**Background**

Laboratories and small coating shops need a 6 inch oil diffusion pump: a high-vacuum pump that works by jets of oil vapour. It hangs upright under a chamber, and a rotary pump draws on its outlet. Users clean it themselves and lay it on its side on the bench to do so. We expect to build 300 a year.

**Goals**

- Nitrogen speed of 700 l/s at the inlet.
- Ultimate pressure below 1e-7 mbar.
- Keeps pumping with up to 0.5 mbar at the outlet.
- No straight line from any hot part of the pump into the chamber.
- Ready within 30 minutes of switching on.
- Oil charge of 300 ml at most, as the oil is costly.
- The user can take out everything that the hot oil fouls inside the boiler through the inlet, with hand tools.
- Heating stops by itself if the cooling water fails or the oil is lost.
- Factory cost of 1,500 euros at most, with tooling written off over the first year.

**Constraints**

- Inlet: CF160 knife-edge flange, 203 mm across and 22 mm thick, with 20 holes of 8.4 mm on a 181 mm circle. The bore is 157 mm.
- Outlet: KF25 flange, rim 40 mm.
- Room: 650 mm below the inlet face, and 250 mm from the inlet's axis in any direction, loose cables apart.
- Mass: 25 kg at most, so that two people can hang it.
- Supply: 230 V, 1.5 kW at most.
- Cooling water: 120 l/h at up to 25 °C and 6 bar, through R1/8 connections. It may warm by 15 K.
- The body stands 1 bar from outside. Oil boils near 230 °C, and heated surfaces reach 350 °C.
- Surfaces in the vacuum carry no paint, zinc or leaded brass.

The designer's answer:

**What the numbers ask for**

Nitrogen passes an ideal opening at about 11.8 l/s per cm². The 157 mm bore is 194 cm², so it admits 2,280 l/s at best. To keep 700, the baffle and the jets may cost no more than two thirds of that. Blocking the view of hot parts and leaving room for gas pull against each other, so this conflict sets the body's shape.

The other load cases are 1 bar of outside pressure, 6 bar in the water pipes, and the inner parts' weight when the pump lies on its side.

**Hiding the jets without choking the inlet**

| Choice | Option | Result |
|---|---|---|
| Body | Straight, 157 bore | A disc that shades a 134 mm jet leaves 53 cm²: 620 l/s even as an ideal opening. Loses |
| | Bulged to 244 inside | A 194 mm baffle ring leaves 148 cm² at its narrowest, 1,750 l/s. Chosen |
| Baffle | Separate unit above | Two more 22 mm flanges, another gasket and a second wide, cooled body. Loses |
| | Built in | Shares the bulge and the water. Chosen |
| Cooling | Water jacket | The wall carries 7 bar. Loses |
| | Brazed coil | The wall carries 1 bar. Chosen |

The body is 1.5 mm stainless. Taken as a plain cylinder of belt width, it buckles at 2.6E(t/D)^2.5/(L/D) = 2.6 × 193,000 × (1.52/247)^2.5/(285/247) = 1.3 MPa, or 13 bar. That is 13 times the load with a coil, but under twice with a jacket.

The baffle ring is copper, cooled by its own water loop, whose joints lie outside the vacuum. A U-shaped pipe, brazed in at the factory, links it there in series with the body's coil. The pipe reaches 222 mm from the axis; two unions would reach 226, and leave a hose only 24 mm to turn in. A domed cap closes its middle. Two M4 screws and a sprung strap clamp the cap's rim onto the cooled ledge. The strap has arc slots, so it twists off once the screws are slack.

**Two boilers in one pool**

The top jet sets the ultimate pressure and needs the purest oil. A bell stands in the pool with its rim 1.5 mm above the floor, and parts it in two. Returning oil reaches the outer zone first, where the light fractions boil off. The inner zone feeds the top jet through a central tube.

Each zone has a ring heater outside the vacuum: 350 W inside, 1,000 W outside. The bell's 92 mm bore matches the inner heater's outside.

The base is mild steel, 10 mm thick. The outer heater gives 1,000 W over 124 cm², or 8.1 W/cm². At 50 W/mK that costs 16 K through the base; stainless at 17 W/mK would cost 48 K.

A 250 ml charge stands about 15 mm deep. The return holes in the stack's skirt end 5 mm above the floor, so oil seals them.

**Three stages that share the vapour**

| Stage | Throat | Area |
|---|---|---|
| Top jet | ring gap 1.1 mm at radius 60.5 | 422 mm² |
| Second jet | ring gap 1.6 mm at radius 57.15 | 583 mm² |
| Ejector | bore 22 mm | 380 mm² |

The ejector blows sideways into the outlet spout, to hold against the outlet pressure. A condenser with four cooled plates then catches oil. Its floor is level with the spout's inner sill, so the oil drains back.

Shoulders and registers set the gaps. The skirt's notch drops over the filler's branch tube, which aims the ejector at the spout. Three unevenly spaced screws let the skirt go on one way only.

The stack's largest radius is 74.7 mm, at the skirt's screw heads; the ring's ledge has 75.5. It lifts out by a knob, with a tie rod carrying the foot plate.

A spring of 3 mm wire holds the stack down. Its rate is 70,000 × 3⁴/(8 × 35³ × 3) = 5.5 N/mm; pressed by 16.3 mm, it gives 90 N.

**Materials and processes at 300 a year**

| Pieces | Material | Process and what it asks |
|---|---|---|
| Inlet flange | 304L | Turned and drilled; knife edge finished last |
| Shoulder, cone | 304L | Spun: even wall, rounded corners, holes afterwards |
| Boiler tube, spout, condenser can | 304L | Sawn stock tube; ports and shaped ends milled |
| Water pipes | 304L, 9.5 × 1.2 mm | Bent and rolled; joined in sleeves |
| Boiler base, foot plate | Mild steel, nickel plated | Turned, then drilled |
| Stack tubes | Mild steel, nickel plated | Sawn stock tube; ports drilled where needed |
| Jets | Aluminium 6061 | Turned; registers cut with the nozzle faces |
| Baffle ring | Copper, nickel plated | Turned |
| Baffle cap | Aluminium 3003 | Spun; rim faced |
| Heater clamps | Stainless 304 | Spun |
| Terminal box, cover | Stainless 304 | Laser and brake |
| Radiation shield | Stainless 304 | Drawn in one stroke, then pierced |

The cost aim decides for spinning over deep-drawing tools for the two large shells, and for stock tube for the plain cylinders.

Bought parts include the heaters, thermal switches, ceramic terminals, glands, unions, O-rings, weld pegs, conduit box and screws.

**Stopping the heat**

Two cut-outs lie in series with the live lead. One sits on a plate brazed to the cooling coil and opens at 50 °C. The other is screwed into the base and opens at 320 °C. A third switch, on the condenser floor, signals that the pump is ready.

**Order of assembly**

1. Weld the boiler tube to the cone. Braze the loop and skirt to the baffle ring, and fix it in the cone. The ring is wider than the inlet, so it goes in before the shoulder.
2. Weld on the shoulder. Slip the body's coils on and peg their lower turns now, as they can't pass the flange, the spout and the base later.
3. Weld on the flange, spout, condenser, base and filler. Leak-test, then braze the coils and the link pipe; pressure-test and clean.
4. Build the jet stack and lower it onto its key. Fit the spring, cap and strap.
5. Fit the cut-out, heaters and clamps, then the shield, boxes and leads. Test earth and insulation.
6. Fit plugs and unions, fill and run.

**Check against the brief**

| Target | Verdict |
|---|---|
| 700 l/s | Missed: estimate 620 l/s, to be tested. Before release, the gap past the ring must grow until it passes about 1/(1/1,750 − 1/620 + 1/700) = 2,580 l/s, or 219 cm², and a trial body has to reach 700 l/s with the top jet still sealing against the wider wall |
| 1e-7 mbar | To be tested. Strap-screw and pin holes are vented. The tie rod's blind hole in the top jet cap would trap air behind a plain thread, so a slot along the thread vents it into the jet, not into the chamber. The pump's own elastomer seals are at the filler and drain only |
| 0.5 mbar at outlet | To be tested |
| No straight line from hot parts | Met: they lie within radius 78. A line that clears the ring at radius 97 keeps moving outward and misses the 78.5 neck |
| Ready in 30 minutes | To be tested |
| Oil 300 ml | Met: full mark 270 ml |
| Removal through inlet | Met, narrowly: 0.8 mm to spare all round at the screw heads, so the baffle ring must be fixed in centred |
| Heating stops by itself | Two cut-outs provided; to be tested. The cooling one senses the body's coil, so it covers the baffle only because the link pipe puts the two in series. Fed on its own, the baffle could lose its water unnoticed |
| CF160, KF25, R1/8 | Met: 203 × 22 mm flange, 157 bore, 20 holes of 8.4 on 181; 40 mm rim; both unions end in R1/8 |
| 1 bar from outside | Met by the shell: about 13 bar to buckle it. The flat base bears 1.24 × 0.1 × (79.4/10)² = 8 MPa, under a tenth of mild steel's yield at 350 °C |
| No paint, zinc or leaded brass in the vacuum | Met: stainless, aluminium and nickel plate, brazed with a zinc-free silver filler |
| 650 mm down, 250 mm out | Met: 581 and 224 mm, at the shield's feet and a water union. That leaves the hose there 26 mm to turn in, so an elbow must be chosen and drawn |
| 25 kg | Met: 21 kg |
| 1.5 kW | Met: 1.35 kW, 5.9 A |
| Water warms by 15 K | Met: 1,350 W/(0.0333 kg/s × 4,186) = 9.7 K |
| 6 bar in the pipes | Met in the tube, also where vacuum surrounds it: 0.7 × 7.1/(2 × 1.2) = 2.1 MPa, against a yield of 170. Brazed joints to be tested |
| 1,500 euros | Not costed. Spun shells, stock tube and plated mild steel serve it, but pieces, labour and tooling over 300 pumps must be added up before release |

The model doesn't have the wider gap due before release yet: it still has the 148 cm² past the ring.

Trade-offs that remain:

- On its side, the stack is held by 90 N × 73 mm = 6.6 Nm, against an estimated 6.1 Nm from its weight. The margin is thin, so the pump is carried upright. Users still lay it down to clean it, and a spring's force can be off by a tenth, so this stays open: the spring must go to 3.2 mm wire, which at the same outside diameter gives 118 N, or 8.6 Nm.
- The baffle ring can't be replaced without cutting the body.
- Parts of the cooled wall, with its oil film, still see the inlet past the ring. The chosen oil's vapour pressure at 35 °C, the warmest water, has to be checked against 1e-7 mbar.
- The shoulder leaves about 27 mm behind the flange at a bolt head's inner edge. Bolts go in from the chamber's side, and a tapped chamber flange needs studs.

design.py (build123d, millimetres) builds the pieces and their assembly, and ends with product, the parts list, where each made piece names the folder of its shop programs. Its other words: bodies: what moves as one, the first standing still; joins: how the copies of a body hold; joints: a tree, each at 0 in the pose drawn; after: joints that move first; holds_by: the pair that keeps a setting, or hand, or load; stops: copies that meet at the end of a range; springs: their two ends; cables: drawn only; order: each copy with the way it comes from, and how far; show: about six seconds of the product at work; stands: false if it is held, hung or bolted down; mounted: what a wall, door or bench holds; comes_out: pulls right out; yearly: how many are made in a year; spec: the ratings, loads, sizes and flows of such a product; turn: leaves its place by turning; lead: screwed in along its way. Part 1 of 2:

FILE: design.py
"""Water-cooled oil diffusion pump, DN160 CF, with a built-in baffle: estimated 620 l/s of the 700 asked, 230 V, 1350 W."""
from itertools import pairwise
from math import acos, atan2, cos, degrees, hypot, radians, sin, sqrt, tan

from build123d import *


# z runs along the pump's axis from the inlet face; the angles *_AT run round it from a leak groove.
THIN, SHEET, WALL, STRIP, PLATE, THICK = 0.91, 1.21, 1.52, 2.28, 3.04, 4.76  # stock sheet
TUBE_WALL, BEND_R, STRIP_BEND, PLAY, WELD_GAP = 1.5, 1.6, 2.4, 0.1, 0.25

# Inlet: CF160 flange; under a tapped mate it takes studs, with their nuts behind it
CF_D, CF_T, CF_EDGE = 203, 22, 0.8
CF_CIRCLE, CF_HOLES, CF_HOLE = 181, 20, 8.4
RECESS_R, KNIFE_R, KNIFE_DROP, KNIFE_ANGLE, RECESS_FLOOR = 85.7, 83.05, 0.65, 20, 1.2
LEAK_W, LEAK_DEPTH = 1.587, 0.8

# Body, by its inside
NECK_R, BELT_R, BOILER_D, KNUCKLE, CONE_BLEND = 78.5, 122, 158.75, 8, 50
BOILER_R = BOILER_D / 2 - TUBE_WALL
NECK_TOP, NECK_END, BELT_TOP, SEAM, BELT_END, CONE_END, BOILER_TOP, FLOOR = -10, -45, -92, -98, -160, -330, -338, -519
SHOULDER = [(NECK_R, NECK_TOP), (NECK_R, NECK_END), (BELT_R, BELT_TOP), (BELT_R, SEAM)]
CONE = [(BELT_R, SEAM), (BELT_R, BELT_END), (BOILER_R, CONE_END), (BOILER_R, BOILER_TOP)]
BASE_R, BASE_T, RIM_H, SOCKET, BASE_STEP = 88.5, 10, 19, 5, 5
BOSS_R, BOSS_H, STUD_IN, STUD_L, NUT_M8 = 12, 12, 9, 45, 6.8

# Water
PIPE_D, PIPE_WALL, PIPE_BEND = 9.525, 1.2, 24
PIPE_HOLE, LEG_HOLE, BRAZE = 9.6, 9.8, 0.08
COIL_PITCH, COIL_Z, COIL_AT, COIL_START, JOINT_AT = 25, -73, 90, 315, -257
LOWER_JOINT_AT = -110 - 6 * 360
PEG_D, PEG_FOOT, PEG_L, PEGS_AT, PEG_TURNS = 2, 4, 5, 70, range(3, 13)  # a peg under each of these turns holds it for brazing
SLEEVE_D, SLEEVE_BORE, SLEEVE_L, STRAIGHT = 12.7, 9.8, 12, 8
TAILS_AT, TAIL_Y, LEG_END, TAIL_L = 25, 12, 131, 74  # the loop's legs pass the wall, so that no water joint lies in the vacuum
INLET_END, INLET_L, INLET_BEND = Vector(178, 25, -72), 22, 40  # the coil's inlet runs parallel to the loop's legs, so that the link pipe slides into both sleeves
LINK_OUT = 185  # where the link pipe starts its U-turn
UNION_IN = 15

# Baffle: the strap clamps the cap's rim on a ledge in the cooled ring, and a skirt under the ring surrounds the top jet
RING_Z, RING_BORE, RING_R, RING_T = -98, 77.5, 97, 12
HUB_R, RING_H, LOOP_CORNER, LOOP_BEND, LEDGE_R, LEDGE_DEPTH = 86.5, 24, 95, 19, 75.5, 12
GUARD_D, GUARD_WALL, GUARD_L, GUARD_IN = 158.75, 2, 51, 6
LOOP_Z = RING_Z - RING_T - PIPE_D / 2 - BRAZE
PIN_D, PIN_HOLE, PIN_IN, PIN_VENT, PIN_Z, PINS_AT = 4.8, 5, 6, 2, RING_Z - RING_T / 2, (TAILS_AT - 120, TAILS_AT + 120)
CAP_RISE, DOME_R, CAP_CORNER, CAP_R = 6.7, 400, 3, RING_BORE - 0.4
CAP_H = CAP_RISE + LEDGE_DEPTH
STRAP_W, STRAP_END, STRAP_SCREW, STRAP_SLOT, STRAP_KINK, STRAP_RISE = 20, 91, 82, 4.5, 71, 9.5  # its bow twists over the feet of the tabs
TAB_W, TAB_FOOT, TAB_L, TAB_ANGLE, TAB_R, TABS_AT = 8, 8, 15, 35, 29, -27
SPRING_D, SPRING_WIRE, SPRING_COILS, SPRING_FREE = 38, 3, 3, 54  # its 90 N keep the jet stack seated when the pump lies on its side

# The inner heater feeds the top jet, the outer one the second jet and the ejector; their throats share the vapour 30 : 42 : 28.
# Jet stack: each piece is measured down from its top face
TOP_JET_Z, SECOND_Z, CHIMNEY_Z, THIRD_Z, FOOT_Z = -115, -139, -289, -372, -485
VAPOUR_D, FRACTION_D, CHIMNEY_D, SKIRT_D = 60.325, 88.9, 114.3, 146.05
JET_R, RIM_R, TOP_THROAT_R, TOP_GAP, SECOND_GAP, WAIST_R = 67, 58, 60.5, 1.1, 1.6, 28.5
SPRING_SEAT, CAP_DEEP, VAPOUR_SEAT, CHIMNEY_SEAT, FRACTION_SEAT, SKIRT_SEAT, SPIGOT = 16, SECOND_Z - TOP_JET_Z, 93, 6, 5, 72, 8
TOP_PORTS, TOP_PORT, TOP_PORT_Z = 20, 7, -7
CHIMNEY_PORTS, CHIMNEY_PORT, CHIMNEY_PORT_Z = 20, 8, -9
FRACTION_PORTS, FRACTION_PORT, FRACTION_PORT_Z = 12, 12, -59  # they feed the second jet
OIL_PORTS, OIL_PORT, OIL_PORT_UP = 12, 4, 3  # they stay under the oil
FOOT_T, FOOT_STEP, FOOT_HOLES = 10, 3, [(17, 4, 16), (36, 2, 3)]  # radius, number and diameter of the vapour holes and the drains
BELL_R, BELL_WALL, OIL_GAP = 46, 2.5, 1.5  # the foot plate's rim dips into the oil, and parts the boiler in two
FOOT_H = FOOT_Z - FLOOR - OIL_GAP
NOZZLE_D, NOZZLE_L, NOZZLE_IN, NOZZLE_BORE, NOZZLE_R, THIRD_R = 25, 13, 6, 22, 15, 59
ROD_D, ROD_IN, ROD_THREAD = 6.35, 10, 20
SKIRT_SCREWS = (0, 120, 230)  # uneven, so that the skirt goes on one way only
SPIGOT_R = SKIRT_D / 2 - TUBE_WALL - 0.3  # room for the aluminium to grow
REGISTER_R, REGISTER_H, KEY_W = SKIRT_D / 2 + 0.3, 2, 10  # a notch in the skirt straddles the branch tube, which aims the ejector at the spout
SKIRT_L = THIRD_Z - SKIRT_SEAT - FLOOR
CHIMNEY_L = CHIMNEY_Z - THIRD_Z + CHIMNEY_SEAT
FRACTION_L = THIRD_Z - FRACTION_SEAT - (FOOT_Z - FOOT_T + FOOT_STEP)
VAPOUR_Z = SECOND_Z - VAPOUR_SEAT - 0.5  # end play
VAPOUR_L = VAPOUR_Z - (FOOT_Z - FOOT_T + 2 * FOOT_STEP)
ROD_L = SECOND_Z + ROD_IN - (FOOT_Z - FOOT_T)

# Backing condenser, with a KF25 flange
SPOUT_AT, SPOUT_Z, SPOUT_D = -11, -407.7, 47.625
CAN_X, CAN_D, CAN_TOP, CAN_L = 160, 73.025, -297, 141
CAN_END, PAD_R, PAD_H = 3, 16, 8
CAN_SPIGOT = SPOUT_Z - SPOUT_D / 2 + TUBE_WALL - (CAN_TOP - CAN_L)  # the floor drains into the spout
CAN_COIL_Z, OUTLET_L = -303, 60
LEAVE_AT, SPOUT_PITCH, CROSSING_Y, CROSSING_L = 29, 12, -39, 20
KF_D, KF_RIM, KF_RECESS, KF_DEPTH, KF_TUBE, KF_BORE, KF_H, KF_SPIGOT = 40, 3, 26.2, 2.5, 28, 24, 26, 26.5
STAY_W, STAY_LAP = 20, 12
TRAP_D, TRAP_CUT, TRAP_Z, TRAP_PITCH, TRAPS, POST_L, POST_IN = 69.8, 18, -370, 15, 4, 120, 6

# Filler and drain
FILLER_AT, FILLER_X, FILLER_Z, FILLER_L, FILLER_D = 26, 126, -466, 74, 20
BRANCH_Z, BRANCH_END, BRANCH_IN, BRANCH_WALL = FLOOR + 2, 70, 4, 2  # its bore dips just under the boiler's floor
BRANCH_L = FILLER_X - FILLER_D / 2 + BRANCH_IN - BRANCH_END
FILLER_PITCH, FILLER_THREAD, RELIEF, FILLER_BORE = 1, 9, 3, 11.2
SEAL_D, SEAL_CORD, SEAT_D, SEAT_DEPTH, PLUG_IN = 11, 2, 16.2, 1.5, 6  # the plug's collar squeezes an O-ring 11 x 2 by a quarter
NUT_D, NUT_L, NUT_WALL, COLLAR, COLLAR_D, PLUG_NECK, PLUG_NECK_H, PLUG_OUT, HANDLE_OUT = 24, 13, 2.5, 2.5, 18.2, 10, 9, 15, 28
DIP_D, DIP_IN, DIP_TIP, DIP_MARKS = 3, 5, FLOOR + 3, (11, 15)  # 200 and 270 ml, from the tip, with the meniscus
DIP_L = FILLER_Z - PLUG_IN + DIP_IN - DIP_TIP

# Heaters and shield
HEATER_T, INNER_HEATER, OUTER_HEATER = 8, (12.3, 46, 38, 25), (46.3, 78, 70, 12)  # radii; radius and angle of the terminals
POST_H, TERMINAL_H = 12, 18  # a terminal's ceramic post, and its stud
INNER_CLAMP, OUTER_CLAMP, CLAMP_FLAT, CLAMP_LIP, CLAMP_CORNER = (26, 8), (58, 19.25), 12, 6.5, 6.5  # radius and depth; each dish has its own nut
CLAMP_HOLE, LEAD_HOLE = 9, 16
LIMITER_R, LIMITER_AT, LIMITER_L, LIMITER_IN = 82.5, 100, 26, 6
HEATER_Z = FLOOR - BASE_T
SHIELD_Z, SHIELD_CORNER, DISH_R, DISH_FLAT, DISH_DEPTH = -580, 7, 45, 22, 13
SHIELD_R, SHIELD_H = BASE_R - THIN, FLOOR - BASE_STEP - SHIELD_Z
FEET_R, FEET_AT, FOOT_BALL, FOOT_RISE, DRAIN_D, VENT_R, VENT_D = 73.5, 37, 7, 1.2, 3.2, 17, 7

# Terminal box and thermal switches
BOX_AT, BOX_X, BOX_Z, BOX_W, BOX_H, BOX_DEPTH = 128.5, 100, -520, 44, 74, 39
BUSH_D, BUSH_BORE, BUSH_RIM, BUSH_L, BUSH_Y, BUSH_Z = 13, 10, 15, 17, 9, -547
GLAND_X, GLAND_Z, EARTH_X, EARTH_Z, COVER_X, COVER_TAB = 17, 21, 20, -21, 31, 18
BLOCK_Z, BLOCK_H, BLOCK_WAY, LOCK_WASHER = -4, 16, 12, 0.5
BOX_STAY_D, BOX_STAY_Z = 7.938, 12  # steadies the box and earths the body
COVER_PLAY, COVER_LIP = 0.3, 9
SWITCH_AT, SWITCH_Z, SWITCH_PLATE, SWITCH_EARS, CONDUIT_SCREWS = 162, -359, 70, 11.5, 22
CONDUIT_R, CONDUIT_H, CONDUIT_WALL, LID_SCREWS = 33, 29, 2, 25.4
TAB_PITCH, POLE_PITCH = 8, 16  # 11 mm and a barrier part the mains from the signal
SWITCH_X = BOILER_D / 2 + PIPE_D + 2 * BRAZE

# Sections of the turned pieces, as (r, z)
VALLEY = -KNIFE_DROP - (RECESS_R - 0.3 - KNIFE_R) * tan(radians(KNIFE_ANGLE))  # its corner is broken 0.3
KNIFE = [(RECESS_R, 0), (RECESS_R, VALLEY + 0.3), (RECESS_R - 0.3, VALLEY), (KNIFE_R, -KNIFE_DROP), (KNIFE_R - 0.2, -RECESS_FLOOR), (NECK_R, -RECESS_FLOOR)]
FLANGE_SOCKET = [(NECK_R, NECK_TOP), (NECK_R + WALL + WELD_GAP, NECK_TOP), (NECK_R + WALL + WELD_GAP, -CF_T)]
FLANGE_OUT = [(CF_D / 2 - CF_EDGE, 0), (CF_D / 2, -CF_EDGE), (CF_D / 2, CF_EDGE - CF_T), (CF_D / 2 - CF_EDGE, -CF_T)]
BASE_IN = [(BOILER_D / 2 + WELD_GAP, RIM_H), (BOILER_D / 2 + WELD_GAP, RIM_H - SOCKET), (BOILER_R, RIM_H - SOCKET), (REGISTER_R, REGISTER_H), (REGISTER_R, 0)]
BASE_OUT = [(BOILER_R + 4, RIM_H), (BASE_R, RIM_H - 3), (BASE_R, -BASE_STEP), (SHIELD_R - 0.4, -BASE_STEP), (SHIELD_R - 0.4, -BASE_T), (BOSS_R, -BASE_T), (BOSS_R, -BASE_T - BOSS_H)]
RING_IN = [(RING_BORE + 1, 0), (RING_BORE, -1), (RING_BORE, -LEDGE_DEPTH), (LEDGE_R, -LEDGE_DEPTH), (LEDGE_R, GUARD_IN - RING_H),
           (GUARD_D / 2 + BRAZE, GUARD_IN - RING_H), (GUARD_D / 2 + BRAZE, -RING_H)]
RING_OUT = [(RING_R - 0.5, 0), (RING_R, -0.5), (RING_R, -RING_T), (HUB_R, -RING_T), (HUB_R, -RING_H)]
SPRING_BORE = SPRING_D / 2 - SPRING_WIRE
TOP_JET_OUT = [(9, 0), (10, -1), (10, -3), (7, -12), (SPRING_BORE - 0.5, -12), (SPRING_BORE - 0.5, -SPRING_SEAT), (23, -SPRING_SEAT), (JET_R, -20), (JET_R, -47)]
TOP_JET_IN = [(RIM_R + PLAY, CAP_DEEP), (RIM_R + PLAY, CAP_DEEP - 2), (TOP_THROAT_R + TOP_GAP, CAP_DEEP - 2), (TOP_THROAT_R + TOP_GAP, -38), (JET_R - 1, -47)]
SECOND_OUT = [(RIM_R, 0), (RIM_R, -12), (TOP_THROAT_R, -12), (TOP_THROAT_R, -14), (33.5, -65), (33.5, -101), (JET_R, -156), (JET_R, -181)]
SECOND_TOP = [(RIM_R - 4, 0), (RIM_R - 4, -19), (WAIST_R, -67), (WAIST_R, -VAPOUR_SEAT)]
SECOND_LOW = [(VAPOUR_D / 2 + 0.15, -VAPOUR_SEAT), (VAPOUR_D / 2 + 0.15, -102), (55.5, -144), (55.5, CHIMNEY_Z - SECOND_Z), (CHIMNEY_D / 2 + 0.15, CHIMNEY_Z - SECOND_Z),
              (CHIMNEY_D / 2 + 0.15, -153), (CHIMNEY_D / 2 + SECOND_GAP, -153), (CHIMNEY_D / 2 + SECOND_GAP, -169), (JET_R - 1.5, -181)]
THIRD_OUT = [(CHIMNEY_D / 2 - TUBE_WALL - 0.2, 0), (CHIMNEY_D / 2 - TUBE_WALL - 0.2, -CHIMNEY_SEAT), (THIRD_R, -CHIMNEY_SEAT), (THIRD_R, -56), (SKIRT_D / 2, -66),
             (SKIRT_D / 2, -SKIRT_SEAT), (SPIGOT_R, -SKIRT_SEAT), (SPIGOT_R, 1 - SKIRT_SEAT - SPIGOT), (SPIGOT_R - 0.5, -SKIRT_SEAT - SPIGOT)]
THIRD_IN = [(42, 0), (42, -FRACTION_SEAT), (FRACTION_D / 2 + 0.15, -FRACTION_SEAT), (FRACTION_D / 2 + 0.15, -12), (53, -16), (53, -58), (68, -SKIRT_SEAT - SPIGOT)]
FOOT_OUT = [(VAPOUR_D / 2 - TUBE_WALL - 0.2, 0), (VAPOUR_D / 2 - TUBE_WALL - 0.2, 2 * FOOT_STEP - FOOT_T), (FRACTION_D / 2 - TUBE_WALL - 0.2, 2 * FOOT_STEP - FOOT_T),
            (FRACTION_D / 2 - TUBE_WALL - 0.2, FOOT_STEP - FOOT_T), (BELL_R + BELL_WALL, FOOT_STEP - FOOT_T), (BELL_R + BELL_WALL, -FOOT_H)]
FOOT_IN = [(0, 0), (0, -FOOT_T), (BELL_R, -FOOT_T), (BELL_R, -FOOT_H)]
NOZZLE_OUT = [(NOZZLE_D / 2 - 0.3, -NOZZLE_IN), (NOZZLE_D / 2 + 0.025, 1 - NOZZLE_IN), (NOZZLE_D / 2 + 0.025, 0), (NOZZLE_R, 0), (NOZZLE_R, NOZZLE_L)]
NOZZLE_CONE = [(NOZZLE_R - 1.5, NOZZLE_L), (NOZZLE_BORE / 2, 0), (NOZZLE_BORE / 2, -NOZZLE_IN)]
ROD_END = [(2.3, 0), (3, -0.7), (3, -ROD_THREAD - 2), (ROD_D / 2, -ROD_THREAD - 3)]
CAN_FLOOR_OUT = [(CAN_D / 2 - TUBE_WALL - 0.15, CAN_SPIGOT), (CAN_D / 2 - TUBE_WALL - 0.15, 0), (CAN_D / 2, 0), (CAN_D / 2, -CAN_END), (PAD_R, -CAN_END), (PAD_R, -CAN_END - PAD_H)]
KF_OUT = [(KF_D / 2, 0), (KF_D / 2, -KF_RIM), (KF_TUBE / 2, -KF_RIM - (KF_D - KF_TUBE) / 2 * tan(radians(15))), (KF_TUBE / 2, -KF_H), (KF_SPIGOT / 2, -KF_H), (KF_SPIGOT / 2, -KF_H - PLATE)]
KF_IN = [(KF_RECESS / 2, 0), (KF_RECESS / 2, -KF_DEPTH), (KF_BORE / 2, -KF_DEPTH), (KF_BORE / 2, -KF_H - PLATE)]
FILLER_END = [(FILLER_D / 2 - 0.7, 0), (FILLER_D / 2, -0.7), (FILLER_D / 2, -FILLER_THREAD), (FILLER_D / 2 - 0.8, -FILLER_THREAD),
              (FILLER_D / 2 - 0.8, -FILLER_THREAD - RELIEF), (FILLER_D / 2, -FILLER_THREAD - RELIEF)]
FILLER_SEAT = [(SEAT_D / 2, 0), (SEAT_D / 2, -SEAT_DEPTH), (FILLER_BORE / 2, -SEAT_DEPTH)]
NUT_OUT = [(NUT_D / 2 - 1.5, NUT_WALL), (NUT_D / 2, NUT_WALL - 1.5), (NUT_D / 2, NUT_WALL - NUT_L + 0.5), (NUT_D / 2 - 0.5, NUT_WALL - NUT_L)]
NUT_IN = [(PLUG_NECK / 2 + 0.25, NUT_WALL), (PLUG_NECK / 2 + 0.25, 0), (FILLER_D / 2 + 0.2, 0), (FILLER_D / 2 + 0.2, -COLLAR), (FILLER_D / 2, -COLLAR), (FILLER_D / 2, NUT_WALL - NUT_L)]
PLUG = [(ROD_D / 2, PLUG_NECK_H), (PLUG_NECK / 2 - 0.5, PLUG_NECK_H), (PLUG_NECK / 2, PLUG_NECK_H - 0.5), (PLUG_NECK / 2, COLLAR), (COLLAR_D / 2, COLLAR),
        (COLLAR_D / 2, 0), (SEAL_D / 2, 0), (SEAL_D / 2, 1.5 - PLUG_IN), (SEAL_D / 2 - 0.6, -PLUG_IN)]
BUSH_OUT = [(BUSH_RIM / 2, 1.5), (BUSH_RIM / 2, 0), (BUSH_D / 2, 0), (BUSH_D / 2, -BUSH_L)]
SHIELD = [(0, DISH_DEPTH + THIN), (DISH_FLAT, DISH_DEPTH + THIN), (DISH_R, THIN), (SHIELD_R, THIN), (SHIELD_R, SHIELD_H)]

UP, DOWN = (Align.CENTER, Align.CENTER, Align.MIN), (Align.CENTER, Align.CENTER, Align.MAX)


def polar(r, angle, z=0):
    return Vector(r * cos(radians(angle)), r * sin(radians(angle)), z)


def mirrored(points, length):
    return [(r, -length - z) for r, z in points[::-1]]


def turned(outside, inside=None):
    """A round piece between two sections that run the same way; solid without the second."""
    inside = inside or [(0, outside[0][1]), (0, outside[-1][1])]
    with BuildPart() as part:
        with BuildSketch(Plane.XZ):
            Polygon(*outside, *inside[::-1], align=None)
        revolve(axis=Axis.Z)
    return part.part


def band(line, thickness, side=Side.LEFT):
    """The section of a sheet that lies along a line, in the XZ plane."""
    return Plane.XZ * Face(Wire(line.edges()).offset_2d(thickness, side=side))


def tube(d, length, wall=TUBE_WALL):
    with BuildPart() as part:
        Cylinder(d / 2, length, align=DOWN)
        Hole(d / 2 - wall)
    return part.part


def radial(d, z, angles, y=0, start=0):
    """Drills that run outward from the axis."""
    return [Rot(0, 0, a) * Pos(start, y, z) * Rot(0, 90, 0) * Solid.make_cylinder(d / 2, 200) for a in angles]


def blind(d, depth, tap=0, tap_depth=0):
    """A drilled hole down from z = 0, with the drill's point and a thread."""
    mouth = [(tap / 2, 0), (tap / 2, -tap_depth), (d / 2, -tap_depth)] if tap else [(d / 2, 0)]
    return turned([*mouth, (d / 2, -depth), (0, -depth - 0.3 * d)], [(0, 0)])


def evenly(count):
    return [360 * k / count for k in range(count)]


# Body
def make_inlet_flange():
    with BuildPart() as part:
        add(turned(FLANGE_OUT, KNIFE + FLANGE_SOCKET))
        with PolarLocations(CF_CIRCLE / 2, CF_HOLES, 180 / CF_HOLES):
            Hole(CF_HOLE / 2)
        with PolarLocations((RECESS_R + CF_D / 2) / 2, 2):
            Box(CF_D / 2 - RECESS_R + 1, LEAK_W, LEAK_DEPTH, align=DOWN, mode=Mode.SUBTRACT)
    return part.part


def make_shoulder():
    section = band(FilletPolyline(SHOULDER, radius=KNUCKLE), WALL)
    with BuildPart() as part:
        revolve(section, Axis.Z)
    return part.part


def make_cone():
    section = band(FilletPolyline(CONE, radius=CONE_BLEND), WALL)
    with BuildPart() as part:
        revolve(section, Axis.Z)
        add(radial(PIN_HOLE, PIN_Z, PINS_AT), mode=Mode.SUBTRACT)
        for y in (-TAIL_Y, TAIL_Y):
            add(radial(LEG_HOLE, LOOP_Z, [TAILS_AT], y), mode=Mode.SUBTRACT)
    return part.part


def ported(d, length, z, angle):
    """A tube with the spout's bore through one wall."""
    with BuildPart() as part:
        add(tube(d, length))
        add(radial(SPOUT_D - 2 * TUBE_WALL, z, [angle]), mode=Mode.SUBTRACT)
    return part.part


def make_boiler_tube():
    return ported(BOILER_D, BOILER_TOP - (FLOOR + RIM_H - SOCKET), SPOUT_Z - BOILER_TOP, 0)


def make_boiler_base():
    with BuildPart() as part:
        add(turned(BASE_OUT, [*BASE_IN, (0, 0), (0, -BASE_T - BOSS_H)]))
        with Locations(Pos(0, 0, -BASE_T - BOSS_H) * Rot(180, 0, 0)):
            add(blind(6.8, STUD_IN + 4, 8, STUD_IN + 2), mode=Mode.SUBTRACT)
        with Locations(Pos(polar(LIMITER_R, LIMITER_AT - FILLER_AT, -BASE_T)) * Rot(180, 0, 0)):
            add(blind(3.3, LIMITER_IN + 3, 4, LIMITER_IN + 1.5), mode=Mode.SUBTRACT)
        with Locations(Pos(BASE_R, 0, BRANCH_Z - FLOOR) * Rot(0, 90, 0)):
            add(blind(PIPE_HOLE, BASE_R - BRANCH_END + 3), mode=Mode.SUBTRACT)
    return part.part


# Water pipes: their centre lines are straights, tangent arcs and helices, with short splines to ease the joins
BODY = Wire(FilletPolyline(SHOULDER[:3] + CONE[1:3] + [(BOILER_R, FLOOR)], radius=[KNUCKLE, KNUCKLE, CONE_BLEND, CONE_BLEND]).edges())
LANE = BODY.offset_2d(WALL + PIPE_D / 2 + BRAZE, side=Side.LEFT, closed=False)


def on_body(angle):
    """Place and heading of the coil where it lies on the wall; it winds down as the angle falls."""
    def place(a):
        z = COIL_Z + COIL_PITCH * (a - COIL_AT) / 360
        return polar(LANE.intersect(Axis((0, z, 0), (1, 0, 0)))[0].X, a, z)
    return place(angle), (place(angle - 1) - place(angle + 1)).normalized()


def along_body(start, end, step):
    count = round((start - end) / step)
    return [on_body(start + (end - start) * k / count) for k in range(count + 1)]


def arcs(nodes):
    """Two tangent arcs from each (place, heading) to the next."""
    edges = []
    for (p, t), (q, u) in pairwise(nodes):
        chord, spread = q - p, 2 * (1 - t.dot(u))
        reach = (sqrt(chord.dot(t + u) ** 2 + spread * chord.dot(chord)) - chord.dot(t + u)) / spread
        middle = (p + q + (t - u) * reach) / 2
        edges += [Edge.make_tangent_arc(p, t, middle), Edge.make_tangent_arc(middle, q - u * reach - middle, q)]
    return edges


def bent(*corners, radius=PIPE_BEND):
    return Wire(FilletPolyline(corners, radius=radius).edges()).order_edges()


def sleeved(angle, side=0):
    """Where the coil lifts off the wall to pass through a sleeve: its middle, or the straight's end on that side."""
    place, heading = on_body(angle)
    return place + polar((SLEEVE_D - PIPE_D) / 2 + PLAY, angle) + heading * side * STRAIGHT, heading


def into_sleeve(angle, side):
    (place, heading), ends = sleeved(angle), sorted((side * PLAY, side * STRAIGHT))
    return Edge.make_line(*[place + heading * end for end in ends])


def under_turn(turn):
    """Place and heading of the peg that stands on the wall under a turn of the coil."""
    coil = on_body(PEGS_AT - 360 * turn)[0].rotate(Axis.Z, -PEGS_AT)
    u = LANE.param_at_point((coil.X, coil.Z)) - ((PIPE_D + PEG_D) / 2 + 2 * PLAY) / LANE.length
    out = (LANE % u).rotate(Axis.Z, -90)
    return [polar(v.X, PEGS_AT, v.Y) for v in (LANE @ u - out * PIPE_D / 2, out)]


def upper_coil_path():
    nodes = along_body(COIL_START, JOINT_AT + 45, 45)
    first, heading = nodes[0]
    tail = bent(INLET_END, INLET_END - polar(INLET_L, TAILS_AT), first - heading * 2.5 * PIPE_D, first, radius=INLET_BEND)
    return [*tail, *arcs([*nodes, sleeved(JOINT_AT, -1)]), into_sleeve(JOINT_AT, -1)]


def middle_coil_path():
    nodes = [sleeved(JOINT_AT, 1), *along_body(JOINT_AT - 45, LOWER_JOINT_AT + 45, 120), sleeved(LOWER_JOINT_AT, -1)]
    return [into_sleeve(JOINT_AT, 1), *arcs(nodes), into_sleeve(LOWER_JOINT_AT, -1)]


def backing_run():
    """From the wall once round the spout, and across to the coil on the can: two lists of edges that meet in a sleeve."""
    turn = Rot(0, 0, SPOUT_AT)
    place, heading = (v.rotate(Axis.Z, -SPOUT_AT) for v in on_body(SPOUT_AT + LEAVE_AT - 12 * 360))
    x, radius = (BOILER_D + PIPE_D) / 2 + BRAZE, (CAN_D + PIPE_D) / 2 + BRAZE
    corner = place + heading * ((x - place.X) / heading.X)
    loop = Plane((x, 0, SPOUT_Z), x_dir=(0, 0, 1), z_dir=(1, 0, 0)) * Edge.make_helix(SPOUT_PITCH, SPOUT_PITCH, corner.Z - SPOUT_Z)
    reach = Vector(x + SPOUT_PITCH - CAN_X, CROSSING_Y)
    start, rise = 360 + degrees(atan2(reach.Y, reach.X) + acos(radius / reach.length)), CAN_COIL_Z - corner.Z
    coil = Pos(CAN_X, 0, corner.Z) * Rot(0, 0, start) * Edge.make_helix(rise / (3 - start / 360), rise, radius)
    way = polar(1, start + 90)
    joint = coil @ 0 - way * CROSSING_L
    first = [*bent(place, corner, loop @ 0), loop, *bent(loop @ 1, loop @ 1 + (0, CROSSING_Y), joint - way * PLAY)]
    second = [Edge.make_line(joint + way * PLAY, coil @ 0), coil, Edge.make_line(coil @ 1, coil @ 1 + (0, OUTLET_L))]
    return [turn * edge for edge in first], [turn * edge for edge in second]


def lower_coil_path():
    nodes = [sleeved(LOWER_JOINT_AT, 1), *along_body(LOWER_JOINT_AT - 45, SPOUT_AT + LEAVE_AT - 12 * 360, 120)]
    return [into_sleeve(LOWER_JOINT_AT, 1), *arcs(nodes), *backing_run()[0]]


def condenser_coil_path():
    return backing_run()[1]


def baffle_loop_path():
    radius, corner = HUB_R + PIPE_D / 2 + BRAZE, Vector(LOOP_CORNER, TAIL_Y)
    angle = degrees(atan2(corner.Y, corner.X) + acos(radius / corner.length))
    start, end = polar(radius, angle), polar(radius, -angle)
    return [*bent((LEG_END - PLAY, TAIL_Y), corner, start, radius=LOOP_BEND),
            Edge.make_three_point_arc(start, (-radius, 0), end), *bent(end, (LOOP_CORNER, -TAIL_Y), (LEG_END - PLAY, -TAIL_Y), radius=LOOP_BEND)]


def link_pipe_path():
    """From the baffle loop's second leg out, round and back to the inlet of the body's coil."""
    start, end, out = Vector(LEG_END, -TAIL_Y, LOOP_Z), INLET_END.rotate(Axis.Z, -TAILS_AT), Vector(1, 0, 0)
    first, last = (Vector(LINK_OUT, p.Y, p.Z) for p in (start, end))
    return [Edge.make_line(start, first), *arcs([(first, out), (last, out * -1)]), Edge.make_line(last, end + out * PLAY)]


def pipe(path):
    path = list(path)
    for k in reversed(range(len(path) - 1)):
        a, b = path[k:k + 2]
        if (a % 1).dot(b % 0) < 0.9999:  # a level leg eases into the pitch of its coil
            a, b = a.trim(0, 1 - 3 / a.length), b.trim(3 / b.length, 1)
            path[k:k + 2] = a, Edge.make_spline([a @ 1, b @ 0], [a % 1, b % 0]), b
    with BuildPart() as part:
        with BuildSketch(Plane(path[0] @ 0, z_dir=path[0] % 0)):
            Circle(PIPE_D / 2)
            Circle(PIPE_D / 2 - PIPE_WALL, mode=Mode.SUBTRACT)
        sweep(path=Wire(path))
    return part.part


def make_upper_coil():
    return pipe(upper_coil_path())


def make_middle_coil():
    return pipe(middle_coil_path())


def make_lower_coil():
    return pipe(lower_coil_path())


def make_condenser_coil():
    return pipe(condenser_coil_path())


def make_baffle_loop():
    return pipe(baffle_loop_path())


def make_link_pipe():
    return pipe(link_pipe_path())


def make_water_tail():
    return tube(PIPE_D, TAIL_L, PIPE_WALL)


def make_sleeve():
    return tube(SLEEVE_D, SLEEVE_L, (SLEEVE_D - SLEEVE_BORE) / 2)


# Baffle
def make_baffle_ring():
    with BuildPart() as part:
        add(turned(RING_OUT, RING_IN))
        with PolarLocations(STRAP_SCREW, 2, 90):
            CounterBoreHole(3.3 / 2, 2, 9)  # M4, drilled through so that it is vented
        for angle in PINS_AT:
            with Locations(Rot(0, 0, angle - TAILS_AT) * Pos(RING_R, 0, PIN_Z - RING_Z) * Rot(0, 90, 0)):
                add(blind(PIN_D + PLAY, PIN_IN), mode=Mode.SUBTRACT)
                Hole(PIN_VENT / 2, RING_R - LEDGE_R)
    return part.part


def make_baffle_skirt():
    return tube(GUARD_D, GUARD_L, GUARD_WALL)


PIN_L = BELT_R + WALL - PLAY - RING_R + PIN_IN


def make_stay_pin():
    return turned([(PIN_D / 2, 0), (PIN_D / 2, -PIN_L)])


def cap_inside():
    """The inside of the baffle cap, from its crown to its rim."""
    radius, side = DOME_R - WALL, CAP_R - WALL
    with BuildLine() as line:
        dome = RadiusArc((0, -WALL), (side, sqrt(radius ** 2 - side ** 2) - DOME_R), radius)
        Line(dome @ 1, (side, -CAP_H))
        fillet(line.vertices().sort_by(Axis.Y)[1], CAP_CORNER)
    return line.wire()


def make_baffle_cap():
    section = split(band(cap_inside(), WALL), Plane.YZ)
    with BuildPart() as part:
        revolve(section, Axis.Z)
    return part.part


def make_lifting_tab():
    section = band(FilletPolyline((-TAB_FOOT / 2, 0), (TAB_FOOT / 2, 0), Vector(TAB_FOOT / 2, 0) + polar(TAB_L, TAB_ANGLE), radius=STRIP_BEND + STRIP), STRIP)
    with BuildPart() as part:
        extrude(section, TAB_W / 2, both=True)
    return part.part


STRAP_ANGLE, KINK_R = 2 * degrees(atan2(STRAP_RISE, STRAP_KINK)), STRIP_BEND + STRIP
STRAP_BOW = STRAP_RISE / (1 - cos(radians(STRAP_ANGLE))) - KINK_R
# Each end is a strap clamp: its kink bears on the dome 0.4 before it lies flat on the ring. The screws take 0.5 Nm, which gives 250 N a kink.
STRAP_Z = RING_Z + CAP_RISE - DOME_R + sqrt((DOME_R + KINK_R) ** 2 - STRAP_KINK ** 2) - KINK_R


def strap_slot():
    """An arc about the pump's axis, so that the strap twists off its slackened screws."""
    return SlotArc(CenterArc((0, 0), STRAP_SCREW, 0, -10, mode=Mode.PRIVATE), STRAP_SLOT, mode=Mode.PRIVATE)


def make_strap():
    slot = strap_slot()
    with BuildLine() as line:
        flat = Line((-STRAP_END, 0), (-STRAP_KINK, 0))
        kink = JernArc(flat @ 1, flat % 1, KINK_R, STRAP_ANGLE)
        bow = JernArc(kink @ 1, kink % 1, STRAP_BOW, -2 * STRAP_ANGLE)
        kink = JernArc(bow @ 1, bow % 1, KINK_R, STRAP_ANGLE)
        Line(kink @ 1, (STRAP_END, 0))
    with BuildPart() as part:
        extrude(band(line, STRIP), STRAP_W / 2, both=True)
        with BuildSketch(), PolarLocations(0, 2):
            add(slot)
        extrude(amount=STRAP_RISE, mode=Mode.SUBTRACT)
    return part.part


SPRING_Z = TOP_JET_Z - SPRING_SEAT
SPRING_L = round(RING_Z + CAP_RISE - DOME_R + sqrt((DOME_R - WALL) ** 2 - (SPRING_D / 2) ** 2) - SPRING_Z, 2)


def make_spring():
    with BuildPart() as part:
        Cylinder(SPRING_D / 2, SPRING_L, align=UP)
        Hole(SPRING_BORE)
    return part.part


# Jet stack
def make_top_jet_cap():
    with BuildPart() as part:
        add(turned(TOP_JET_OUT, [(0, 0), (0, CAP_DEEP), *TOP_JET_IN]))
        with Locations(Pos(0, 0, CAP_DEEP) * Rot(180, 0, 0)):
            add(blind(5, ROD_IN + 6, 6, ROD_IN + 3), mode=Mode.SUBTRACT)
    return part.part


def make_second_stage():
    with BuildPart() as part:
        add(turned(SECOND_OUT, SECOND_TOP + SECOND_LOW))
        add(radial(TOP_PORT, TOP_PORT_Z, evenly(TOP_PORTS), start=RIM_R - 8), mode=Mode.SUBTRACT)
    return part.part


def make_chimney():
    with BuildPart() as part:
        add(tube(CHIMNEY_D, CHIMNEY_L))
        add(radial(CHIMNEY_PORT, CHIMNEY_PORT_Z, evenly(CHIMNEY_PORTS), start=CHIMNEY_D / 2 - 5), mode=Mode.SUBTRACT)
    return part.part


def make_third_stage():
    with BuildPart() as part:
        add(turned(THIRD_OUT, THIRD_IN))
        add(radial(NOZZLE_D, SPOUT_Z - THIRD_Z, [0]), mode=Mode.SUBTRACT)
        add(radial(3, -SKIRT_SEAT - SPIGOT / 2, SKIRT_SCREWS, start=THIRD_R), mode=Mode.SUBTRACT)  # M3
    return part.part


def make_ejector_nozzle():
    return turned(NOZZLE_OUT, NOZZLE_CONE[::-1])


SKIRT_HOLES = [(3.4, -SPIGOT / 2, [a + SPOUT_AT - FILLER_AT for a in SKIRT_SCREWS]), (OIL_PORT, OIL_PORT_UP - SKIRT_L, [a + 180 / OIL_PORTS for a in evenly(OIL_PORTS)])]
KEY_Z = BRANCH_Z - FLOOR - SKIRT_L


def make_skirt():
    with BuildPart() as part:
        add(tube(SKIRT_D, SKIRT_L))
        for d, z, angles in SKIRT_HOLES:
            add(radial(d, z, angles, start=SKIRT_D / 2 - 5), mode=Mode.SUBTRACT)
        with BuildSketch(Plane.YZ), Locations((0, KEY_Z - KEY_W / 2)):
            SlotCenterToCenter(KEY_W, KEY_W, rotation=90)
        extrude(amount=SKIRT_D, mode=Mode.SUBTRACT)
    return part.part


def make_fractionating_tube():
    with BuildPart() as part:
        add(tube(FRACTION_D, FRACTION_L))
        add(radial(FRACTION_PORT, FRACTION_PORT_Z, evenly(FRACTION_PORTS), start=FRACTION_D / 2 - 5), mode=Mode.SUBTRACT)
    return part.part


def make_vapour_tube():
    return tube(VAPOUR_D, VAPOUR_L)


def make_foot_plate():
    with BuildPart() as part:
        add(turned(FOOT_OUT, FOOT_IN))
        Hole(3)  # M6
        for radius, count, d in FOOT_HOLES:
            with PolarLocations(radius, count):
                Hole(d / 2)
    return part.part


def make_tie_rod():
    with BuildPart() as part:
        add(turned(ROD_END + mirrored(ROD_END, ROD_L)))
        with Locations(*[(3, 0, z) for z in (0, ROD_IN + 3 - ROD_L)]):  # vents the top jet cap's blind hole, whichever end is up
            Box(3, 1.5, ROD_IN + 3, align=DOWN, mode=Mode.SUBTRACT)
    return part.part


# Backing condenser
def make_spout():
    with BuildPart() as part:
        with Locations(Rot(0, -90, 0)):
            add(tube(SPOUT_D, CAN_X))
        Hole(BOILER_D / 2)
        with Locations((CAN_X, 0)):
            Hole(CAN_D / 2)
    return part.part


def make_condenser_can():
    return ported(CAN_D, CAN_L, SPOUT_Z - CAN_TOP, 180)


def make_condenser_floor():
    with BuildPart() as part:
        add(turned(CAN_FLOOR_OUT))
        with Locations((0, 0, CAN_SPIGOT)):
            add(blind(6.5, POST_IN), mode=Mode.SUBTRACT)
        with Locations(Pos(0, 0, -CAN_END - PAD_H) * Rot(180, 0, 0)), PolarLocations(SWITCH_EARS, 2):
            add(blind(2.5, 8, 3, 6), mode=Mode.SUBTRACT)
    return part.part


def disc(d, thickness, holes):
    """A round plate with holes (x, y, d)."""
    with BuildPart() as part:
        Cylinder(d / 2, thickness, align=UP)
        for x, y, hole in holes:
            with Locations((x, y)):
                Hole(hole / 2)
    return part.part


def make_condenser_lid():
    return disc(CAN_D, PLATE, [(0, 0, KF_SPIGOT + 2 * PLAY)])


def make_outlet_flange():
    return turned(KF_OUT, KF_IN)  # KF25


def make_trap_post():
    return turned([(ROD_D / 2, POST_L), (ROD_D / 2, 0)])


def make_trap_plate():
    with BuildPart() as part:
        add(disc(TRAP_D, SHEET, [(0, 0, ROD_D + 0.2)]))
        split(bisect_by=Plane.YZ.offset(TRAP_CUT), keep=Keep.BOTTOM)
    return part.part


STAY_Z = CAN_TOP + PLATE


def make_stay():
    slope = (BELT_R - BOILER_R) / (BELT_END - CONE_END)
    with BuildPart() as part:
        with BuildSketch():
            Rectangle(CAN_X - CAN_D / 2 + STAY_LAP, STAY_W, align=(Align.MIN, Align.CENTER))
            Circle(BOILER_R + slope * (STAY_Z + WALL - CONE_END) + WALL * hypot(1, slope), mode=Mode.SUBTRACT)
        extrude(amount=WALL)
    return part.part


# Filler and drain
def make_filler_body():
    with BuildPart() as part:
        add(turned(FILLER_END + mirrored(FILLER_END, FILLER_L), FILLER_SEAT + mirrored(FILLER_SEAT, FILLER_L)))
        add(radial(PIPE_HOLE, BRANCH_Z - FILLER_Z, [180]), mode=Mode.SUBTRACT)
    return part.part


def make_branch_tube():
    return tube(PIPE_D, BRANCH_L, BRANCH_WALL)


def make_knurled_cap():
    return turned(NUT_OUT, NUT_IN)  # its knurl is drawn plain


def plug(out):
    """The section of a plug whose handle stands so far out."""
    return [(ROD_D / 2 - 0.5, out), (ROD_D / 2, out - 0.5), *PLUG]


def make_drain_plug():
    return turned(plug(PLUG_OUT))


def make_dipstick_plug():
    with BuildPart() as part:
        add(turned(plug(HANDLE_OUT)))
        with Locations(Pos(0, 0, -PLUG_IN) * Rot(180, 0, 0)):
            add(blind(DIP_D + PLAY, DIP_IN), mode=Mode.SUBTRACT)
    return part.part


def make_dipstick():
    with BuildPart() as part:
        Cylinder(DIP_D / 2, DIP_L, align=UP)
        with Locations(*[(0, 0, z) for z in DIP_MARKS]):
            add(tube(DIP_D + 1, 0.8, 0.8), mode=Mode.SUBTRACT)
    return part.part


# Heaters, shield and boxes
def terminals(heater):
    return [polar(heater[2], side * heater[3]) for side in (-1, 1)]


def dish(radius, depth, lip):
    """The inside of a heater clamp, from its middle to the rim that presses the heater."""
    corners = [(0, -depth), *[(CLAMP_FLAT, -depth)] * (lip < depth), (radius, -lip), (radius, 0)]
    return Wire(FilletPolyline(corners, radius=CLAMP_CORNER).edges())


def clamp(line, holes=()):
    section = band(line, PLATE, Side.RIGHT)
    with BuildPart() as part:
        revolve(section, Axis.Z)
        Hole(CLAMP_HOLE / 2)
        for place in holes:
            with Locations(place):
                Hole(LEAD_HOLE / 2, 2 * PLATE)
    return part.part


INNER_DISH, OUTER_DISH = dish(*INNER_CLAMP, INNER_CLAMP[1]), dish(*OUTER_CLAMP, CLAMP_LIP)
CLAMP_SLOPE = degrees(atan2(OUTER_CLAMP[1] - CLAMP_LIP, OUTER_CLAMP[0] - CLAMP_FLAT))
LEAD_HOLES = [Rot(0, 0, side * INNER_HEATER[3]) * Pos(INNER_HEATER[2], 0, (INNER_HEATER[2] - CLAMP_FLAT) * tan(radians(CLAMP_SLOPE)) - OUTER_CLAMP[1]) * Rot(0, -CLAMP_SLOPE, 0)
              for side in (-1, 1)]


def make_inner_clamp():
    return clamp(INNER_DISH)


def make_heater_clamp():
    return clamp(OUTER_DISH, LEAD_HOLES)


SHIELD_HOLES = [(Vector(0, 0), 9), *[(polar(VENT_R, FEET_AT + a), VENT_D) for a in evenly(2)], *[(polar(FEET_R, FEET_AT + 60 + a), DRAIN_D) for a in evenly(3)]]


def shield_form():
    """The shield as drawn, before it is pierced."""
    section = band(FilletPolyline(SHIELD, radius=SHIELD_CORNER), THIN, Side.RIGHT)
    with BuildPart() as part:
        revolve(section, Axis.Z)
        with Locations((0, 0, FOOT_BALL - FOOT_RISE)), PolarLocations(FEET_R, 3, FEET_AT):
            Sphere(FOOT_BALL, arc_size2=-degrees(acos(sqrt(1 - (1 - (FOOT_RISE + THIN / 2) / FOOT_BALL) ** 2))), align=None)
            Sphere(FOOT_BALL - THIN, mode=Mode.SUBTRACT)
    return part.part


def make_radiation_shield():
    form = shield_form()
    with BuildPart() as part:
        add(form)
        for place, d in SHIELD_HOLES:
            with Locations(place):
                Hole(d / 2)
        for y in (-BUSH_Y, BUSH_Y):
            add(radial(BUSH_D + 2 * PLAY, BUSH_Z - SHIELD_Z, [BOX_AT], y), mode=Mode.SUBTRACT)
    return part.part


def make_lead_bush():
    return turned(BUSH_OUT, [(BUSH_BORE / 2, BUSH_OUT[0][1]), (BUSH_BORE / 2, -BUSH_L)])


def make_box_stay():
    return tube(BOX_STAY_D, BOX_X - BASE_R, (BOX_STAY_D - 4) / 2)  # M4


BACK_HOLES = [(0, BOX_STAY_Z, 4.5), *[(y, BUSH_Z - BOX_Z, BUSH_D + 2 * PLAY) for y in (-BUSH_Y, BUSH_Y)], *[(y, BLOCK_Z, 3.4) for y in (-BLOCK_WAY / 2, BLOCK_WAY / 2)]]  # y, z, d
SIDE_HOLES = [(-1, GLAND_X, GLAND_Z, 16.3), (-1, EARTH_X, EARTH_Z, 4.5), (-1, COVER_X, 0, 2.3), (1, COVER_X, 0, 2.3)]  # side, x, z, d


def make_terminal_box():
    half = BOX_W / 2
    section = Rot(-90, 0, 0) * band(FilletPolyline((BOX_DEPTH, half), (0, half), (0, -half), (BOX_DEPTH, -half), radius=BEND_R + SHEET), SHEET)
    with BuildPart() as part:
        extrude(section, BOX_H / 2, both=True)
        for y, z, d in BACK_HOLES:
            with Locations(Pos(0, y, z) * Rot(0, 90, 0)):
                Hole(d / 2)
        for side, x, z, d in SIDE_HOLES:
            with Locations(Pos(x, side * half, z) * Rot(-90 * side, 0, 0)):
                Hole(d / 2, 2 * SHEET)
    return part.part


# The cover laps over all edges of the box, so that drips from the coil stay out.
COVER_FRONT, COVER_HALF, COVER_END, TAB_BACK = BOX_DEPTH + BEND_R + SHEET, BOX_W / 2 + COVER_PLAY + SHEET, BOX_H / 2 + COVER_PLAY + SHEET, COVER_X - 5
COVER_W, COVER_H, EAVE = 2 * (COVER_HALF - BEND_R - SHEET - PLAY), 2 * (COVER_END - BEND_R - SHEET - PLAY), BOX_DEPTH - 1


def make_terminal_cover():
    def channel(back, half):
        return band(FilletPolyline((back, -half), (COVER_FRONT, -half), (COVER_FRONT, half), (back, half), radius=BEND_R + SHEET), SHEET)
    ends, lips, tabs = channel(0, COVER_END), *(Rot(-90, 0, 0) * channel(back, COVER_HALF) for back in (COVER_FRONT - COVER_LIP, TAB_BACK))
    with BuildPart() as part:
        extrude(ends, COVER_W / 2, both=True)
        extrude(lips, COVER_H / 2, both=True)
        extrude(tabs, COVER_TAB / 2, both=True)
        with Locations(*[(EAVE / 2, 0, side * (COVER_END - SHEET / 2)) for side in (-1, 1)]):
            Box(EAVE, 2 * COVER_HALF, SHEET)
        with Locations(Pos(COVER_X, 0, 0) * Rot(90, 0, 0)):
            Hole(3.4 / 2)
    return part.part


SWITCH_TAPS = [*[(x, 0, 3) for x in (-SWITCH_EARS, SWITCH_EARS)], *[(x, 0, 4) for x in (-CONDUIT_SCREWS, CONDUIT_SCREWS)]]


def make_switch_plate():
    return disc(SWITCH_PLATE, THICK, SWITCH_TAPS)


# Bought parts
def hexagon(flats, z0, z1):
    with BuildPart() as part:
        with BuildSketch(Plane.XY.offset(z0)):
            RegularPolygon(flats / 2, 6, major_radius=False)
        extrude(amount=z1 - z0)
        add(turned([(flats / 2, z0), (0.6 * flats, z0 + 0.06 * flats), (0.6 * flats, z1 - 0.06 * flats), (flats / 2, z1)]), mode=Mode.INTERSECT)
    return part.part


def make_nut(d, flats, height):
    with BuildPart() as part:
        add(hexagon(flats, 0, height))
        Hole(d / 2)
    return part.part


def make_screw(d, length, head, height, socket=0):
    with BuildPart() as part:
        add(turned([(0.45 * head if socket else 0.3 * head, height), (head / 2, height * (0.9 if socket else 0.45)), (head / 2, 0), (d / 2, 0), (d / 2, -length)]))
        with BuildSketch(Plane.XY.offset(height)):
            if socket:
                RegularPolygon(socket / 2, 6, major_radius=False)
            else:
                with PolarLocations(0, 2, angular_range=180):
                    Rectangle(head / 2, d / 5)
        extrude(amount=-height / 2, mode=Mode.SUBTRACT)
    return part.part


def make_button_screw():
    with BuildPart() as part:
        add(turned([(1.15, 1.65), (2.6, 0.66), (2.85, 0.25), (2.85, 0), (1.5, 0), (1.5, -6)]))
        add(hexagon(2, 0.6, 2), mode=Mode.SUBTRACT)
    return part.part


def make_union():
    """The tube ends at z = 0; nut, ferrule and body are drawn as one"""
    with BuildPart() as part:
        add(turned([(4, 18), (4.85, 17), (4.85, 9), (6.5, 9), (6.5, -8), (8.5, -8), (8.5, 1 - UNION_IN), (7.5, -UNION_IN)]))
        add([hexagon(17.5, -11, 1), hexagon(15, 3, 9)])
        Hole(3.1)
        Cylinder(PIPE_D / 2, UNION_IN, align=DOWN, mode=Mode.SUBTRACT)
    return part.part


def make_peg():
    return turned([(PEG_FOOT / 2, 0), (PEG_FOOT / 2, 0.8), (PEG_D / 2, 0.8), (PEG_D / 2, PEG_L)])


def make_heater(heater):
    with BuildPart() as part:
        add(tube(2 * heater[1], HEATER_T, heater[1] - heater[0]))
        with Locations(*terminals(heater)):
            add(turned([(4.5, -HEATER_T), (4.5, -HEATER_T - POST_H), (2, -HEATER_T - POST_H), (2, -HEATER_T - TERMINAL_H)]))
    return part.part


def make_limiter():
    with BuildPart() as part:  # its two leads leave the lower end
        add(turned([(2, LIMITER_IN), (2, 0), (3.5, 0), (3.5, -LIMITER_L)]))
        add(hexagon(7, -LIMITER_L + 4, -LIMITER_L + 10))
    return part.part

def make_gland():
    with BuildPart() as part:
        add(turned([(7.6, 25), (10, 20), (10.6, 19), (10.6, 5.5), (7.6, 5.5), (7.6, 0), (8, 0), (8, -8)]))
        add(hexagon(19, 0, 3.5))
        Hole(5)
    return part.part


def make_insulator():
    return turned([(6.5, 2), (6.5, 0), (BUSH_BORE / 2 - PLAY, 0), (BUSH_BORE / 2 - PLAY, -20)], [(3.75, 2), (2.75, 1), (2.75, -19), (3.75, -20)])


def make_terminal_block():
    with BuildPart() as part:
        Box(20, 3 * BLOCK_WAY, BLOCK_H, align=UP)
        with GridLocations(0, BLOCK_WAY, 1, 2):
            Hole(1.7)
        with Locations((0, 0, BLOCK_H)), GridLocations(11, BLOCK_WAY, 2, 3):
            Hole(2.5, 4)
        with Locations(Pos(0, 0, BLOCK_H / 2) * Rot(0, 90, 0)), GridLocations(0, BLOCK_WAY, 1, 3):
            Hole(2)
    return part.part


def make_thermostat(poles):
    with BuildPart() as part:
        with BuildSketch():
            SlotCenterToCenter(2 * SWITCH_EARS, 6)
            with PolarLocations(SWITCH_EARS, 2):
                Circle(1.6, mode=Mode.SUBTRACT)
        extrude(amount=1)
        with GridLocations(0, POLE_PITCH - 2, 1, poles):
            Cylinder(7.5, 10, align=UP)
        with Locations((0, 0, 10)), GridLocations(TAB_PITCH, POLE_PITCH, 2, poles):
            Box(0.8, 4.8, 6, align=UP)
        if poles > 1:
            Box(15, 2, 18, align=UP)
    return part.part


CONDUIT_FLAT, CONDUIT_BOSS, CONDUIT_ENTRY, LID_AT = CONDUIT_R + 0.5, 4.5, 15, 45


def make_conduit_box():
    with BuildPart() as part:
        Cylinder(CONDUIT_R, CONDUIT_H, align=UP)
        with Locations((0, 0, CONDUIT_WALL)):
            Cylinder(CONDUIT_R - CONDUIT_WALL, CONDUIT_H, align=UP, mode=Mode.SUBTRACT)
        with PolarLocations(LID_SCREWS + 2, 2, LID_AT):
            Cylinder(6.5, CONDUIT_H, align=UP)
        with Locations((0, 0, CONDUIT_H)), PolarLocations(LID_SCREWS, 2, LID_AT):
            Hole(2, 12)
        with Locations(Pos(0, -CONDUIT_FLAT, CONDUIT_ENTRY) * Rot(90, 0, 0)):
            Cylinder(12, CONDUIT_BOSS, align=DOWN)
            Hole(16.3 / 2, CONDUIT_BOSS)
        Hole(16)
        with PolarLocations(CONDUIT_SCREWS, 2):
            Hole(2.25)
    return part.part


def make_conduit_lid():
    return disc(2 * CONDUIT_R, CONDUIT_WALL, [(p.X, p.Y, 4.5) for p in (polar(LID_SCREWS, LID_AT + a) for a in evenly(2))])


def make_connector():
    with BuildPart() as part:
        Box(24, 10, 8)
        with Locations((-3, 0, 4)):
            Box(10, 4, 2.5, align=UP)
        with Locations((12, 0, 0)):
            Box(16, 8, 6, mode=Mode.SUBTRACT)
    return part.part


COIL_OUT = BELT_R + WALL + PIPE_D + BRAZE
LEAN = degrees(atan2(COIL_OUT - BASE_R, BELT_END - SHIELD_Z))
POSE = Pos(0, 0, COIL_OUT * cos(radians(LEAN)) - BELT_END * sin(radians(LEAN))) * Rot(90 - LEAN, 0, 0)
TAILS, SPOUT, FILLER, BOX = (POSE * Rot(0, 0, a) for a in (TAILS_AT, SPOUT_AT, FILLER_AT, BOX_AT))
CAN, CROWN = SPOUT * Pos(CAN_X, 0, 0), POSE * Pos(0, 0, RING_Z + CAP_RISE)
OUTWARD, OVER = Rot(0, 90, 0), Rot(180, 0, 0)
MOUTHS = [FILLER * Pos(FILLER_X, 0, FILLER_Z), FILLER * Pos(FILLER_X, 0, FILLER_Z - FILLER_L) * OVER]
SKIRT_SEATS = [SPOUT * Rot(0, 0, a) * Pos(SKIRT_D / 2, 0, THIRD_Z - SKIRT_SEAT - SPIGOT / 2) * OUTWARD for a in SKIRT_SCREWS]
CASE = BOX * Pos(BOX_X, 0, BOX_Z)
BOX_STAY = CASE * Pos(0, 0, BOX_STAY_Z) * OUTWARD
BLOCK = CASE * Pos(SHEET, 0, BLOCK_Z) * OUTWARD
ENTRY, EARTH = (CASE * Pos(x, -BOX_W / 2, z) * Rot(90, 0, 0) for x, z in ((GLAND_X, GLAND_Z), (EARTH_X, EARTH_Z)))
